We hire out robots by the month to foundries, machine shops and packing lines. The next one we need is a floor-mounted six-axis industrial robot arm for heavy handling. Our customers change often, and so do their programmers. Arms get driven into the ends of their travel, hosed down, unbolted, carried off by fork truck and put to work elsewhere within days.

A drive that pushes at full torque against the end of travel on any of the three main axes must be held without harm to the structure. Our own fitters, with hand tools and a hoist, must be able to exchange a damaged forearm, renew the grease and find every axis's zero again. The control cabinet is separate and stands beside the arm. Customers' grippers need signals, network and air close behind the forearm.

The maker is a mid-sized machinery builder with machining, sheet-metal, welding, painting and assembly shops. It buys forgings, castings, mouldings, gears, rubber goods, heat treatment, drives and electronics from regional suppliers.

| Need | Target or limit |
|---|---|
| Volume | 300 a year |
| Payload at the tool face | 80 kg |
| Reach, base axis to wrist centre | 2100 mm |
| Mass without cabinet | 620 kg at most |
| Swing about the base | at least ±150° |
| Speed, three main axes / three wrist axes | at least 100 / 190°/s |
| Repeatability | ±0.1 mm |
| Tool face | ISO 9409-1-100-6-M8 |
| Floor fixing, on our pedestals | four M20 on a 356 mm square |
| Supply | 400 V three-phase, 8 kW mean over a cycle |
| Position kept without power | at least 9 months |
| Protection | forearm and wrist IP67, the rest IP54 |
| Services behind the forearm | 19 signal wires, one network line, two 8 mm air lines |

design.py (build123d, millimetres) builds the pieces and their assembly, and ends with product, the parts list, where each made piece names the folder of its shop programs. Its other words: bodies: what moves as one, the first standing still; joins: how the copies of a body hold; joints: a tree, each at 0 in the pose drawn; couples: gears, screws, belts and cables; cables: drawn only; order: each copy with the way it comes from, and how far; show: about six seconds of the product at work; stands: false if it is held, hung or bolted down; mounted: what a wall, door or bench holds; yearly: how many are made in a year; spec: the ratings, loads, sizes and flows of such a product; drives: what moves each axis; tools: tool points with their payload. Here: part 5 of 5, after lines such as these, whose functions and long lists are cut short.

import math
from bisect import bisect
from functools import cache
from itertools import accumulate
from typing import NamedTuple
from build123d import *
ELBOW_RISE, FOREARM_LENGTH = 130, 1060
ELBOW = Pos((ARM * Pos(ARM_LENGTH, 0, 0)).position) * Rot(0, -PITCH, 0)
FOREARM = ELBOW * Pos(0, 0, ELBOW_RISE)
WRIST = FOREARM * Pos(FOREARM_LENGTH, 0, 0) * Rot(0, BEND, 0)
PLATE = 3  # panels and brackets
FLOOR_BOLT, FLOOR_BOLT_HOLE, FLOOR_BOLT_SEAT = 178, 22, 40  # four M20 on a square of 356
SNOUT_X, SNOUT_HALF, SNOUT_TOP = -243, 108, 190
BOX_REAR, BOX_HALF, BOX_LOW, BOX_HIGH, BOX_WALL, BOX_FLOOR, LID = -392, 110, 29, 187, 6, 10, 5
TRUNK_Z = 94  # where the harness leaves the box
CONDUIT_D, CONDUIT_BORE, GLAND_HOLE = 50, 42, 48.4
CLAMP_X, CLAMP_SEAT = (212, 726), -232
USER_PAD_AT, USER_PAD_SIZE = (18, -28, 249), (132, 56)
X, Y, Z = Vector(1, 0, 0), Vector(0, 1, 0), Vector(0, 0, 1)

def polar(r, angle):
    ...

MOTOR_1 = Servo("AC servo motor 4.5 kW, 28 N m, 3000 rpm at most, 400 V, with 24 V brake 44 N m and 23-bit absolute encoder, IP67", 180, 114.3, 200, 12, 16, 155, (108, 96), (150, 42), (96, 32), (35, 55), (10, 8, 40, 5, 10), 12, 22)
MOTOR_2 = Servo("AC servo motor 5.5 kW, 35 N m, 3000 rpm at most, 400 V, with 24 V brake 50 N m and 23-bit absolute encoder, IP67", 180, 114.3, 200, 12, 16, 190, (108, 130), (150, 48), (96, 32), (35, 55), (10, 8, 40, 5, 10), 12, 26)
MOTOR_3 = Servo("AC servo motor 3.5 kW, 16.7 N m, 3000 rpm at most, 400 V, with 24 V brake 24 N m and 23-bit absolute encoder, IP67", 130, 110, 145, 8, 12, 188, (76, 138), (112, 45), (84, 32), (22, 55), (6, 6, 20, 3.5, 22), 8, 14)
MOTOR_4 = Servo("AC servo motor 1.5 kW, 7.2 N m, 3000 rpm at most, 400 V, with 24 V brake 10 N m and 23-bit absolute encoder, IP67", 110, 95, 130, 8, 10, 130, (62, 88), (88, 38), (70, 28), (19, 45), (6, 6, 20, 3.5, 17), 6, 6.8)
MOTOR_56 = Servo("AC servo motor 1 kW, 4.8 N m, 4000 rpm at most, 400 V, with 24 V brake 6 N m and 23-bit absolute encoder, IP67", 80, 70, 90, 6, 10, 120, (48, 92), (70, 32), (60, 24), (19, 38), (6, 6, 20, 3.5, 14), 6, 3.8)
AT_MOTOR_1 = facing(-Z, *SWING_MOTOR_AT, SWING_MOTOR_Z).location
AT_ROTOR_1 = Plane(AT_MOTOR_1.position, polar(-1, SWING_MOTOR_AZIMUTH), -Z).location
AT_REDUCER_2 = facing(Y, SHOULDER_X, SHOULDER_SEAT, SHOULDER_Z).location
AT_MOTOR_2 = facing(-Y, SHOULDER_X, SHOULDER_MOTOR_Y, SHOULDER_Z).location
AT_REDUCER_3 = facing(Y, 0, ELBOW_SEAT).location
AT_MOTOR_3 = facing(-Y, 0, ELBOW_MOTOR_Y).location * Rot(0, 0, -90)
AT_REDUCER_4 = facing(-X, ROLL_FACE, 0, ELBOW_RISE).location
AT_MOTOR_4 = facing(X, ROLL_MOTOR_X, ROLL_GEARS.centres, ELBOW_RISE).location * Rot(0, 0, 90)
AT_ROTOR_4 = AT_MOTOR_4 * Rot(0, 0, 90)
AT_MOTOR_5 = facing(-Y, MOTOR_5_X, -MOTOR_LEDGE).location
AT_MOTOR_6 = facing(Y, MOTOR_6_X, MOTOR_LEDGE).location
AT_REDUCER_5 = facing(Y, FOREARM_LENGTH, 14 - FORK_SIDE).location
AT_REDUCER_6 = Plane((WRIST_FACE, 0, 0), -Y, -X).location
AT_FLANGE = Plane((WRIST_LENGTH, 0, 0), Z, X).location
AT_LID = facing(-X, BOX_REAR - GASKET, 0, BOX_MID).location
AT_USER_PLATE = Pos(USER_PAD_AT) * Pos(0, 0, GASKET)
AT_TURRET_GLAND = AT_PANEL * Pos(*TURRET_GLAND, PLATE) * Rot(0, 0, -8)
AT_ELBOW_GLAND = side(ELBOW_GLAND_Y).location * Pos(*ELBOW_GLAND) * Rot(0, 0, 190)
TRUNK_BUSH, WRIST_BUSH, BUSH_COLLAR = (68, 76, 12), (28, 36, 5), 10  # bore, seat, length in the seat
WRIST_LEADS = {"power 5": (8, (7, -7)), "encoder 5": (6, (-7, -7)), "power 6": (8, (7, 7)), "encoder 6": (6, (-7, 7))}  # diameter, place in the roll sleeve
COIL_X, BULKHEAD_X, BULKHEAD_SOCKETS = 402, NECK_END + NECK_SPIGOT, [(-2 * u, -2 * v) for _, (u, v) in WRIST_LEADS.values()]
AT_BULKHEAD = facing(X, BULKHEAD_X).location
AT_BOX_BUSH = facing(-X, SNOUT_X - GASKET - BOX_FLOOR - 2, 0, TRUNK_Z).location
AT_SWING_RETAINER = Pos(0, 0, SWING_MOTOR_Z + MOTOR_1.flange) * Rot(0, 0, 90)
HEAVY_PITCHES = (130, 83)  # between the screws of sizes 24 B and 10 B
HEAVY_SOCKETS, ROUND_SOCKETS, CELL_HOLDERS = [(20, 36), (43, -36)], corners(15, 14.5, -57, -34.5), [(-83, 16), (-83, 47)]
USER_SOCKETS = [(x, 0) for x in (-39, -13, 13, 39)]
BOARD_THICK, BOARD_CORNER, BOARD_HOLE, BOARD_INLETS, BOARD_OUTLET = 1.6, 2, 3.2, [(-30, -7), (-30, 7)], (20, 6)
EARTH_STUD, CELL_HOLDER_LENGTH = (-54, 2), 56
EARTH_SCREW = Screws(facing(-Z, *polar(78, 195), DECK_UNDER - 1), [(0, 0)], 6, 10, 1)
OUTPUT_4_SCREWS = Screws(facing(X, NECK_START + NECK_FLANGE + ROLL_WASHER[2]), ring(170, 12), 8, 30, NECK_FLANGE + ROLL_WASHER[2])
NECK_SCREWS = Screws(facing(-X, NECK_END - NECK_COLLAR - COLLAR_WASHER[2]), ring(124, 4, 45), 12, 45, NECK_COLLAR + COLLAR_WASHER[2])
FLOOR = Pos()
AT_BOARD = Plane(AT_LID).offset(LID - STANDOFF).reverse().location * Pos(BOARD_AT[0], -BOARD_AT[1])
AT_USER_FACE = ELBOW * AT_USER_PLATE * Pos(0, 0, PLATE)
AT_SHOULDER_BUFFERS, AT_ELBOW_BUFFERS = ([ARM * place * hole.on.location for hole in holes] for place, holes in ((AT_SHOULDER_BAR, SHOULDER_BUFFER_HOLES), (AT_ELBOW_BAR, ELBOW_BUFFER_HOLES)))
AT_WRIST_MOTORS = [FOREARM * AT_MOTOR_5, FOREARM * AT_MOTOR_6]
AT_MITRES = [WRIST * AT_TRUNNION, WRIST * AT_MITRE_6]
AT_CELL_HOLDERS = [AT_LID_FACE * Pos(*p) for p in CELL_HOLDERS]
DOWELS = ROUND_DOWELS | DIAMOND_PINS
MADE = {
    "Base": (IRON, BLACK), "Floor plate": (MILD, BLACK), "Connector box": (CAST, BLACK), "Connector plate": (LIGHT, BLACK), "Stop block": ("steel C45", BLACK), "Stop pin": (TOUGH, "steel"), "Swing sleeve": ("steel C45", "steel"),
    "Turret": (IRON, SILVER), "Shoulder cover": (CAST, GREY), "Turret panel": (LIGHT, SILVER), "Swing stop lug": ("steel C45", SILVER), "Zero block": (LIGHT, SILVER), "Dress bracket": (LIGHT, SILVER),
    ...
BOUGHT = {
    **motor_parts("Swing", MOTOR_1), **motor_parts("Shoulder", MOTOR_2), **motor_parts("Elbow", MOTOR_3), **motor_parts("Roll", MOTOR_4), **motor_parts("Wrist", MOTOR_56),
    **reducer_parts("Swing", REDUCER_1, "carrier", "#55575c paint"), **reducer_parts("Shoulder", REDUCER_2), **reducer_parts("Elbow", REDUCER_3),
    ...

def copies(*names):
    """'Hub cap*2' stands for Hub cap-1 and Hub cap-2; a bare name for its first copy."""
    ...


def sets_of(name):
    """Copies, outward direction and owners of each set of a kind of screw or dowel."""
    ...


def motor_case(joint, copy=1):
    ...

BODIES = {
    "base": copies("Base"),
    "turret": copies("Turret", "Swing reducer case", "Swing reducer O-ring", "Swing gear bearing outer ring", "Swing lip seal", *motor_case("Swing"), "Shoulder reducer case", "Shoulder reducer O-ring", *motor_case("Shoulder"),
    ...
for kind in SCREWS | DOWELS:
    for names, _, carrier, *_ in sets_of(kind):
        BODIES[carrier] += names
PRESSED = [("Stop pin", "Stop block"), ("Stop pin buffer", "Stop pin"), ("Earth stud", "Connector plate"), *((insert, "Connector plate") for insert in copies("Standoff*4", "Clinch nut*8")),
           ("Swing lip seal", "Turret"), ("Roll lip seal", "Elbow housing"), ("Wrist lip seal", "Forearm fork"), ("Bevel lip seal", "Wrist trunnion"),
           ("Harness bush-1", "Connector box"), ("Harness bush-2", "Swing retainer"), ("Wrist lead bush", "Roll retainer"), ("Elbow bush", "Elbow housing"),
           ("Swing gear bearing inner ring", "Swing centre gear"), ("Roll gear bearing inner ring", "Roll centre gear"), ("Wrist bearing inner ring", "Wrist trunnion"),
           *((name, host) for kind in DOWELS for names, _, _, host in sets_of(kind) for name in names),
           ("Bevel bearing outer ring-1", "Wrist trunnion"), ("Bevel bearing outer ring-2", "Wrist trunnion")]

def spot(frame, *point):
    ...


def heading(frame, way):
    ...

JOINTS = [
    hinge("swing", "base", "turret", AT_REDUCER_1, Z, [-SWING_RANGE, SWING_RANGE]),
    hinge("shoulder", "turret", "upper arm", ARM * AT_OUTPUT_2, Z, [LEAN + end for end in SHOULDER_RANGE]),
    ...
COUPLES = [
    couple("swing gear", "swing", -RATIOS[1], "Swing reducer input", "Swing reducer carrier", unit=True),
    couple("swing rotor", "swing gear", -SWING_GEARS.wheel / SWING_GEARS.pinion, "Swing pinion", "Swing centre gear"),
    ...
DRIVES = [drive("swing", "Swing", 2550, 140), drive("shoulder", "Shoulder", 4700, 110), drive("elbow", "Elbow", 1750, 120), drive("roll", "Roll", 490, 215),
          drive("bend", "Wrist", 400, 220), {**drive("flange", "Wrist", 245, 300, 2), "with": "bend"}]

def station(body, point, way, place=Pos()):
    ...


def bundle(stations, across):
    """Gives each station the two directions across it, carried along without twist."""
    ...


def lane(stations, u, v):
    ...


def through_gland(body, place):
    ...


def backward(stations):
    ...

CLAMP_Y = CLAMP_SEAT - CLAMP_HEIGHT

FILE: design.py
# The spiral in the base spreads the twist of axis 1 over more than a metre, and gives the slack to draw the connector plate back once the bush's tie is cut.
SPIRAL = [((-186, -14, 88), (1, -0.4, -0.2)), ((-105, -78, 66), (0.8, -0.6, -0.15)), ((15, -120, 50), X), ((138, 5, 48), (0.07, 1, -0.06)), ((45, 138, 42), (-1, -0.1, -0.1)), ((-41, 57, 58), (0.07, -0.92, 0.38))]
RISER = [station("base", (0, 0, BUSH_COLLAR), -Z, AT_BOX_BUSH), station("base", (SNOUT_X, 0, TRUNK_Z), X), *(station("base", *at) for at in SPIRAL), station("base", (0, 0, 142), Z),
         station("turret", (0, 0, PLATE + BUSH_COLLAR), Z, AT_SWING_RETAINER)]
TURRET_LOOP = [station("turret", (-22, 26, 455), (-0.6, 0.5, 0.6)), station("turret", (-86, 38, 466), (-0.8, -0.35, -0.45)), station("turret", (-116, -32, 412), (0, -1, -0.3))]
# Both loops of the conduit bow out from the arm, so that each is some 30 longer than its joint asks at the worst angle.
SHOULDER_BEND = [through_gland("turret", AT_TURRET_GLAND)[-1], station("turret", (32, -266, 398), (0.85, -0.5, 0.2)), station("turret", (146, -322, 520), (0.25, -0.04, 1)),
                 station("upper arm", (CLAMP_X[0] - 20, CLAMP_Y, 0), X), station("upper arm", (CLAMP_X[0] + 20, CLAMP_Y, 0), X)]
ELBOW_BEND = [station("upper arm", (CLAMP_X[1] - 20, CLAMP_Y, 0), X), station("upper arm", (CLAMP_X[1] + 12, CLAMP_Y, 0), X), station("upper arm", (822, -310, -22), (0.77, -0.5, -0.38)),
              station("elbow", (92, -319, 92), (0.7, 0.44, 0.57)), backward(through_gland("elbow", AT_ELBOW_GLAND))[0]]
ELBOW_LOOP = [station("elbow", (160, -58, 160), (-1, 0.15, 0.25))]
CONDUIT = [*SHOULDER_BEND, station("upper arm", (470, -278, 0), X), *ELBOW_BEND]  # one length, so that no water gets in at the clamps
TRUNK = [*bundle(RISER[::-1], Y)[:0:-1], *bundle([RISER[-1], *TURRET_LOOP, *through_gland("turret", AT_TURRET_GLAND)[:-1], *CONDUIT, *backward(through_gland("elbow", AT_ELBOW_GLAND))[1:], *ELBOW_LOOP], Y)]
WRIST_TRUNK = bundle([station("elbow", (96, -52, 178), (-1, 0.3, 0)), station("elbow", (72, -12, 156), (0.1, 0.6, -0.8)), station("elbow", (130, 0, ELBOW_RISE), X), station("elbow", (222, 0, ELBOW_RISE), X),
                      station("forearm", (COIL_X, 0, 0), X)][::-1], Y)[::-1]
COIL_TURNS, COIL_SWELL = 1.5, 13  # in the neck the wrist leads lie in a loose coil, which takes up the twist of axis 4
LEADS = {  # diameter, lane in the trunk
    "power 1": (15, polar(26, 248)), "power 2": (15, polar(26, 18)), "encoder 1": (6, (4, -25)), "encoder 2": (6, (21, -8)),
    "power 3": (12, (0, 0)), "power 4": (8, polar(13.5, 0)), "encoder 4": (6, polar(14.5, 32)), "encoder 3": (6, polar(14.5, 60)), "power 5": (8, polar(13.5, 93)), "encoder 5": (6, polar(14.5, 125)),
    "power 6": (8, polar(13.5, 157)), "encoder 6": (6, polar(14.5, 189)), "signals": (9, polar(13.5, 223)), "network": (6, polar(14.5, 257)), "air 1": (8, polar(13.5, 289)), "air 2": (8, polar(13.5, 325))}


def cable(d, stations, finish="black rubber"):
    return {"d": d, "finish": finish, "through": [[body, [round(v, 2) for v in point], [round(v, 4) for v in way]] for body, point, way in stations]}


def plugged(body, place, motor, lead):
    return station(body, motor.sockets[lead.startswith("encoder")][0], X, place)


def to_bulkhead(lead):
    """From the elbow through the roll sleeve and round the neck to the forearm's socket."""
    u, v = WRIST_LEADS[lead][1]
    at = lambda t: Vector(COIL_X + (BULKHEAD_X - 2 - COIL_X) * t, *polar(math.hypot(u, v) * (1 + t) + COIL_SWELL * math.sin(math.pi * t) ** 2, math.degrees(math.atan2(v, u)) + 360 * COIL_TURNS * t * t * (3 - 2 * t)))
    return [*lane(WRIST_TRUNK, u, v), *(station("forearm", at(k / 10), at(k / 10 + 0.001) - at(k / 10)) for k in range(1, 10)), at_bulkhead(lead, -2)]


def at_bulkhead(lead, z):
    return station("forearm", (*BULKHEAD_SOCKETS[list(WRIST_LEADS).index(lead)], z), Z, AT_BULKHEAD)


def harness():
    """Each lead, from its socket in the connector box to its motor, the forearm's bulkhead or the plate on the elbow; then the four short ones in the fork."""
    to_user = lambda k: [station("elbow", (USER_PAD_AT[0] + USER_SOCKETS[k][0], USER_PAD_AT[1], 204), Z), station("elbow", (*USER_SOCKETS[k], PLATE - 14), Z, AT_USER_PLATE)]
    ends = {
        "power 1": [station("turret", (-35, -6, 456), (-0.88, 0.13, 0.35)), station("turret", (-89, 44, 508), (0.13, 0.7, 0.7)), plugged("turret", AT_MOTOR_1, MOTOR_1, "power")],
        "encoder 1": [station("turret", (-45, 30, 500), (-0.45, 0.4, 0.8)), station("turret", (-75, 85, 560), (0.2, 0.7, 0.7)), plugged("turret", AT_MOTOR_1, MOTOR_1, "encoder")],
        "power 2": [station("turret", (-16, 42, 560), (0.05, 0.1, 1)), station("turret", (35, 120, 650), (0.4, 0.9, 0.2)), plugged("turret", AT_MOTOR_2, MOTOR_2, "power")],
        "encoder 2": [station("turret", (-2, 48, 560), (0.05, 0.1, 1)), station("turret", (45, 130, 628), (0.3, 0.9, 0.1)), plugged("turret", AT_MOTOR_2, MOTOR_2, "encoder")],
        "power 3": [station("elbow", (60, -21, 105), (-0.6, 0.7, -0.3)), station("elbow", (22, 100, 78), (0.1, 1, 0)), plugged("elbow", AT_MOTOR_3, MOTOR_3, "power")],
        "encoder 3": [station("elbow", (50, -30, 112), (-0.6, 0.7, -0.3)), station("elbow", (8, 100, 80), (0, 1, 0)), plugged("elbow", AT_MOTOR_3, MOTOR_3, "encoder")],
        "power 4": [station("elbow", (108, -25, 100), (-0.3, 0.5, -0.8)), station("elbow", (94, 22, 74), (-0.2, 1, 0)), plugged("elbow", AT_MOTOR_4, MOTOR_4, "power")],
        "encoder 4": [station("elbow", (88, -28, 108), (-0.5, 0.6, -0.6)), station("elbow", (64, 32, 82), (-0.2, 1, 0)), plugged("elbow", AT_MOTOR_4, MOTOR_4, "encoder")],
        **{lead: to_bulkhead(lead) for lead in WRIST_LEADS}, "signals": to_user(0), "network": to_user(1), "air 1": to_user(2), "air 2": to_user(3)}
    tails = {
        "power 5": [station("forearm", (739, 26, 54), X), plugged("forearm", AT_MOTOR_5, MOTOR_56, "power")],
        "encoder 5": [station("forearm", (739, 50, 52), (1, 0.15, 0)), plugged("forearm", AT_MOTOR_5, MOTOR_56, "encoder")],
        "power 6": [plugged("forearm", AT_MOTOR_6, MOTOR_56, "power")], "encoder 6": [plugged("forearm", AT_MOTOR_6, MOTOR_56, "encoder")]}
    starts = {**{f"{kind} {k + 1}": (u + pitch / 4 * (k // 2 - 1), v + 8 * (-1) ** k) for kind, (u, v), pitch in zip(("power", "encoder"), HEAVY_SOCKETS, HEAVY_PITCHES) for k in range(6)},
              **dict(zip(("signals", "network", "air 1", "air 2"), ROUND_SOCKETS))}
    colours = {"power": "orange rubber", "encoder": "green rubber", "air": "blue plastic"}
    colour = lambda lead: colours.get(lead.split()[0], "grey rubber")
    return [*(cable(d, [station("base", (*starts[lead], LID - 14), -Z, AT_LID), *lane(TRUNK[:len(RISER)] if lead in ("power 1", "power 2", "encoder 1", "encoder 2") else TRUNK, *at), *ends[lead]], colour(lead)) for lead, (d, at) in LEADS.items()),
            *(cable(LEADS[lead][0], [at_bulkhead(lead, 14), *tail], colour(lead)) for lead, tail in tails.items())]


BOX_WIRES = [
    cable(6, [station("base", (*EARTH_STUD, -7), -Z, AT_LID), *lane(TRUNK[:3], -24, 10), station("base", (-118, -36, 112), (1, 0, 0.5)), station("base", (-5, 0, 0), -Z, EARTH_SCREW.on.location)], "green rubber"),
    cable(5, [station("base", (*EARTH_STUD, -7), (0.2, 0.2, -1), AT_LID), station("base", (-41, 20, -32), (0.6, 0.8, 0), AT_LID), station("base", (HEAVY_SOCKETS[0][0] - 48, HEAVY_SOCKETS[0][1], LID - 14), Z, AT_LID)], "green rubber"),
    *(cable(1.6, [station("base", (x, 0, -CELL_HOLDER_LENGTH), -Z, holder), station("base", (30 + x, -8, -CELL_HOLDER_LENGTH - 16), X, holder), station("base", (u + x, v, 6), -Z, AT_BOARD)], finish)
      for holder, (u, v) in zip(AT_CELL_HOLDERS, BOARD_INLETS[::-1]) for x, finish in ((1.2, "red rubber"), (-1.2, "black rubber"))),
    cable(5, [station("base", (*BOARD_OUTLET, 8), Z, AT_BOARD), station("base", (60, -21, -38), (1, -1, 0), AT_LID), station("base", (HEAVY_SOCKETS[1][0] + 30, HEAVY_SOCKETS[1][1], LID - 14), Z, AT_LID)], "red rubber")]


# ---------------------------------------------------------------- order of assembly
def put(names, way=None, travel=150, frame=FLOOR, **more):
    names = [names] if isinstance(names, str) else names
    return {"put": [name for stem in names for name in ([stem] if stem[0] == "@" else copies(stem))], **({"from": heading(frame, way), "travel": travel} if way else {}), **more}


def drive_in(name, *sets, travel=150):
    return [{"put": names, "from": [round(v, 6) for v in way], "travel": travel} for k, (names, way, _) in enumerate(sets_of(name)) if k in sets or not sets]


def press_in(host):
    """All the dowels of a piece."""
    return [put(names, way, 30) for kind in DOWELS for names, way, _, piece in sets_of(kind) if piece == host]


def lay_in(name, travel, screws=NECK_SCREWS):
    """To the neck from the side, and then along it to the collar or the flange."""
    return [put(f"{name}-{k + 1}", path=[heading(FOREARM * screws.on.location, move) for move in (Z * travel, Vector(*p) * 2)]) for k, p in enumerate(screws.spots)]


def group(name, *steps):
    return {"group": name, "steps": [step for item in steps for step in (item if isinstance(item, list) else [item])]}


def motor(joint, copy=1):
    return put([*motor_case(joint, copy), f"{joint} motor rotor-{copy}"])


def reducer(joint, frame, output="output"):
    return [put([f"{joint} reducer {part}" for part in ("case", output, "input")]), put(f"{joint} reducer O-ring", Z, 100, frame)]


def rings(name, copy=1):
    return [f"{name} inner ring-{copy}", f"{name} outer ring-{copy}"]


def wrist_motor(k):
    place = AT_WRIST_MOTORS[k]
    return group(f"wrist motor {k + 1}", motor("Wrist", k + 1), put(f"Motor plate-{k + 1}", Z, 60, place), drive_in("Wrist motor screw", k, travel=200), put(f"Shaft key-{k + 3}", X, 70, place), put(f"Motor pulley-{k + 1}", Z, 60, place))


def belt_drive(k, belt):
    place = AT_WRIST_MOTORS[k]
    return [put(f"@wrist motor {k + 1}", Z, 240, place), put(copies("Motor plate washer*8")[4 * k:4 * k + 4], Z, 60, place), *drive_in("Motor plate screw", k),
            put(f"Driven pulley-{k + 1}", Z, 60, place), put(belt, Z, 60, place),
            put([f"Motor pulley flange-{k + 1}", f"Driven pulley flange-{k + 1}"], Z, 30, place), *drive_in("Shaft end screw, thread lock", k + 1, k + 3)]


def sockets(first, frame):
    names = [f"Signal socket-{first + 1}", f"Network socket-{first + 1}", *copies("Air coupling*4")[2 * first:2 * first + 2]]
    return [put(names, Z, 40, frame), put(copies("Socket nut*8")[4 * first:4 * first + 4], -Z, 40, frame)]


# The leads come with their plugs on, and are drawn in one by one before the covers close; each bush, being split, then goes round them. Cables have no step here
ORDER = group(
    "robot",
    group("swing centre gear", put("Swing centre gear"), put(rings("Swing gear bearing"), Z)),
    group("swing gearing", reducer("Swing", FLOOR, "carrier"), put("@swing centre gear", Z), drive_in("Swing gear screw")),
    group("swing motor", motor("Swing"), put("Turret motor O-ring-1", -Z), put("Turret motor key-1", X, 150, AT_ROTOR_1), put("Swing pinion", -Z), put("Swing pinion washer", -Z), drive_in("Swing pinion screw"),
          put("Swing retainer", -Y), put("Harness bush-2", Z, 60)),
    group("shoulder reducer", reducer("Shoulder", AT_REDUCER_2)),
    group("shoulder motor", motor("Shoulder"), put("Turret motor O-ring-2", -Y), put("Turret motor key-2", X)),
    group("turret", put("Turret"), press_in("Turret"), put("Swing lip seal", -Z), put("@swing gearing", -Z, 200), drive_in("Swing case screw"), drive_in("Grease plug", 0, 1, travel=450),
          put("@swing motor", path=[[0, 0, 80], [0, 340, 0]]), drive_in("Turret motor screw", 0, 1, travel=450),
          put("@shoulder reducer", -Y, 250), drive_in("Shoulder case screw", travel=200), put("@shoulder motor", Y, 350), drive_in("Turret motor screw", 2, travel=320), drive_in("Shoulder input screw", travel=250),
          put(["Swing stop lug", "Zero block*2"], -Z), drive_in("Lug screw"), drive_in("Zero block screw")),
    group("stop block", put("Stop block"), put("Stop pin", Z), put("Stop pin buffer", Z)),
    group("connector plate", put("Connector plate"), put(["Standoff*4", "Earth stud"], -X), put(["Earth nut", "Clinch nut*8"], X), put(["Power socket", "Encoder socket"], -X), drive_in("Socket screw"), sockets(0, AT_LID),
          put("Encoder battery*2", -X), put("Battery nut*2", X), put("Battery board", X), drive_in("Board screw")),
    group("shoulder stop", put("Shoulder stop bar"), [put(f"Shoulder buffer-{k + 1}", Z, 40, place) for k, place in enumerate(AT_SHOULDER_BUFFERS)]),
    group("upper arm", put("Upper arm"), press_in("Upper arm"), put("Hub cap*2", Y), put("Hub gasket*2", Y), drive_in("Grease plug", 6), put(["Shoulder hub ring", "Elbow hub ring"], -Y, 200),
          put("@shoulder stop", Y), drive_in("Shoulder bar screw"), put("Elbow stop bar", Y), drive_in("Stop bar screw"), [put(f"Stop buffer-{k + 1}", Z, 120, place) for k, place in enumerate(AT_ELBOW_BUFFERS)],
          put("Conduit clamp*2", -Y), drive_in("Clamp screw", 0, 1)),
    group("roll centre gear", put("Roll centre gear"), put(rings("Roll gear bearing"), -X, 50, ELBOW)),
    group("roll gearing", reducer("Roll", ELBOW * AT_REDUCER_4), put("@roll centre gear", -X, 100, ELBOW), drive_in("Roll gear screw")),
    group("roll motor", motor("Roll"), put("Roll motor O-ring", X, 80, ELBOW), put("Shaft key-2", X, 100, ELBOW * AT_ROTOR_4), put("Roll pinion", X, 80, ELBOW), put("Roll pinion washer", X, 40, ELBOW), drive_in("Shaft end screw, thread lock", 0),
          put("Roll retainer", -Y), put("Wrist lead bush", -X, 40, ELBOW)),
    group("roll sleeve", put("Roll sleeve"), put("Roll sleeve O-ring", -X, 180, ELBOW)), group("swing sleeve", put("Swing sleeve"), put("Swing sleeve O-ring", Z, 220)),
    group("elbow reducer", reducer("Elbow", ELBOW * AT_REDUCER_3)),
    group("elbow motor", motor("Elbow"), put("Elbow motor O-ring", -Y), put("Shaft key-1", X, 100, ELBOW * AT_MOTOR_3)),
    group("user plate", put("User plate"), sockets(1, AT_USER_FACE)),
    group("elbow", put("Elbow housing"), press_in("Elbow housing"), put("Roll lip seal", X, 150, ELBOW), put("@roll gearing", X, 200, ELBOW), put("Orange ring", X, 100, ELBOW),
          put("Roll case washer*12", X, 40, ELBOW), drive_in("Roll case screw"), drive_in("Grease plug", 2, 3, travel=450),
          put("@roll motor", path=[heading(ELBOW, move) for move in ((-25, 0, 0), (-25, -8, 0), (-80, 0, 0), (-300, 120, 0))]), drive_in("Elbow motor screw", 1, 2, travel=450), put("@elbow reducer", -Y, 200), drive_in("Elbow case screw"),
          put("@elbow motor", Y, 350), drive_in("Elbow motor screw", 0, travel=320), drive_in("Elbow input screw"), put("@roll sleeve", X, 220, ELBOW), drive_in("Roll sleeve screw"), drive_in("Grease plug", 7)),
    group("neck", put("Forearm neck"), press_in("Forearm neck")), group("tool flange", put("Tool flange"), press_in("Tool flange")),
    group("bulkhead", put("Forearm bulkhead"), put(["Wrist power socket*2", "Wrist encoder socket*2"], -X, 40, FOREARM), put(copies("Socket nut*12")[8:], X, 40, FOREARM)),
    group("trunnion", put("Wrist trunnion"), put(rings("Wrist bearing"), -Y), put("Trunnion O-ring", -Y), put(rings("Bevel bearing", 1), -Y), put("Bevel lip seal", -Y), put("Bearing spacer", Y), put(rings("Bevel bearing", 2), Y), put("Bevel shaft", -Y),
          put(["Mitre key-1", "Shaft key-6"], X, 60, WRIST), put("Mitre gear-1", -Y), put("Mitre washer-1", -Y), drive_in("Mitre gear screw, thread lock", 0)),
    group("flange gearing", reducer("Flange", WRIST * AT_REDUCER_6), put("Mitre key-2", X, 80, AT_MITRES[1]), put("Mitre gear-2", -X, 60, WRIST), put("Mitre washer-2", -X, 30, WRIST), drive_in("Mitre gear screw, thread lock", 1),
          drive_in("Grease plug", 9)),
    group("bend reducer", reducer("Bend", FOREARM * AT_REDUCER_5), put("Shaft key-5", X, 100, FOREARM), drive_in("Grease plug", 8)),
    wrist_motor(0), wrist_motor(1),
    group("wrist housing", put("Wrist housing"), press_in("Wrist housing"), drive_in("Grease plug", 4), put("Bend output O-ring", -Y)),
    group("forearm", put("Forearm fork"), press_in("Forearm fork"), put("Bulkhead gasket", -X, 60, FOREARM), put("@bulkhead", -X, 60, FOREARM), put("Wrist lip seal", Y), put("@wrist housing", X, 250, FOREARM),
          put("@bend reducer", -Y), drive_in("Bend case screw"), drive_in("Bend output screw"), put("@trunnion", Y), drive_in("Trunnion screw"),
          put("@flange gearing", X, 200, WRIST), drive_in("Flange case screw"), put("@tool flange", X, 100, WRIST), drive_in("Tool flange screw"), belt_drive(0, "Bend belt"), belt_drive(1, "Flange belt")),
    put("Base"), press_in("Base"), put("Drain O-ring", Z), drive_in("Grease plug", 5), put("@stop block", Z), drive_in("Stop block screw"), put("@turret", Z, 300), drive_in("Carrier screw", travel=220), put("@swing sleeve", -Z, 400), drive_in("Swing sleeve screw", travel=200),
    put("Earth terminal", -Z, 200), drive_in("Earth screw", travel=200),
    put("Box gasket", -X), put("Connector box", -X), drive_in("Box screw", travel=200), put("Harness bush-1", -X, 200),
    put("Dress bracket", Z, 60), drive_in("Bracket screw"), put("Conduit clamp-3", Z), drive_in("Clamp screw", 2),
    put("Panel gasket", -Y, 200), put("Turret panel", -Y, 200), drive_in("Panel screw"), put("Conduit elbow-1", -Y), drive_in("Gland screw", 0),
    put("@upper arm", -Y, 300), drive_in("Shoulder hub screw", travel=220), drive_in("Shoulder hub bolt", travel=220), put("@elbow", Y, 300), drive_in("Elbow hub screw", travel=220),
    put("@neck", X, 100, FOREARM), lay_in("Neck flange washer", 12, OUTPUT_4_SCREWS), drive_in("Neck flange screw", travel=260), put("@forearm", X, 100, FOREARM), lay_in("Collar washer", 4), lay_in("Neck collar screw", 46),
    put("Elbow bush", -Y, 250), put("Conduit elbow-2", -Y, 250), drive_in("Gland screw", 1), put("User plate gasket", Z, 60, ELBOW), put("@user plate", Z, 60, ELBOW), drive_in("User plate screw"),
    [step for k, way in enumerate((-Y, Y)) for step in (put(f"Forearm gasket-{k + 1}", way), put(f"Forearm cover-{k + 1}", way))], drive_in("Forearm cover screw"),
    put("Elbow gasket", Y, 300), put("Elbow cover", Y, 300), drive_in("Elbow cover screw", travel=200),
    put("Shoulder gasket", Y, 350), put("Shoulder cover", Y, 350), drive_in("Shoulder cover screw", travel=320), drive_in("Shoulder cover post screw"),
    put("Connector plate gasket", -X), put("@connector plate", -X), drive_in("Connector plate screw"), put("Floor gasket", -Z), put("Floor plate", -Z), drive_in("Floor plate screw"))["steps"]

product = {
    "name": "Six-axis industrial robot arm, 80 kg payload, 2100 mm reach",
    "yearly": 300,
    "pieces": {**{name: {"folder": name.lower().replace(" ", "_"), "material": material, "finish": finish} for name, (material, finish) in MADE.items()}, **BOUGHT},
    "bodies": BODIES,
    "joins": [[*copies(*pair), "press"] for pair in PRESSED],
    "joints": JOINTS,
    "couples": COUPLES,
    "drives": DRIVES,
    "tools": [{"on": "Tool flange-1", "at": spot(WRIST * AT_FLANGE), "payload_kg": 80}],
    # Rails, all from the cabinet, which holds the six drivers, the 24 V supply and the two-channel stop circuit that cuts torque and drops the brakes:
    #   400 V three-phase from the drivers, at the power socket: motors 1 and 2, 16 and 20 A (50 A peak), on the 70 A contacts, power 1 and 2, 4 x 6 mm2;
    #     motor 3, 9.5 A (29 A), on the 40 A contacts, power 3, 4 x 2.5 mm2; motors 4 to 6, 4 A (12 A), on the 16 A contacts, power 4 to 6, 4 x 0.75 mm2.
    #     Each has an earth core, which bonds its motor's link; earth wires bond the connector plate and the base. Leads 5 and 6 unplug at the forearm's bulkhead.
    #   24 V, 5 A, from the brake outputs: one pair in each power cable, to the brake of that motor.
    #   5 V, 1.5 A, from the drivers' encoder ports, at the encoder socket: encoder 1 to 6, with data and the winding's thermistor.
    #   3.6 V, 0.6 mA, from the two encoder batteries through the battery board: one pair in each encoder cable keeps the turn count. Either cell holds it while the other is changed.
    #   The user's 24 V, 19 signal wires, the network and two air lines run from the connector plate to the plate on the elbow.
    "cables": [cable(CONDUIT_D, CONDUIT), *harness(), *BOX_WIRES],
    "order": ORDER,
    "show": [{"move": {"swing": -35, "shoulder": 75, "elbow": 15, "bend": 30}, "seconds": 1.6},
             {"move": {"swing": -35, "shoulder": 55, "elbow": 30, "bend": 35, "flange": 90}, "seconds": 0.8},
             {"move": {"swing": 140, "shoulder": 65, "elbow": 45, "roll": 90, "bend": -10, "flange": -180}, "seconds": 2},
             {"move": {"swing": 0, "shoulder": 0, "elbow": 0, "roll": 0, "bend": 0, "flange": 0}, "seconds": 1.8}],
    "stands": False,
    "mounted": ["Base-1"],
    "spec": {"grams": 550000,
             "volts": 400, "watts": 8000,
             "ip": 54,  # base and upper arm, where the shoulder cover is a vented guard over IP67 motors and plugs; forearm and wrist are sealed to IP67
             "mates": [["Tool flange-1", "PCD 100"], ["Base-1", f"holes {2 * FLOOR_BOLT}"]]},
}
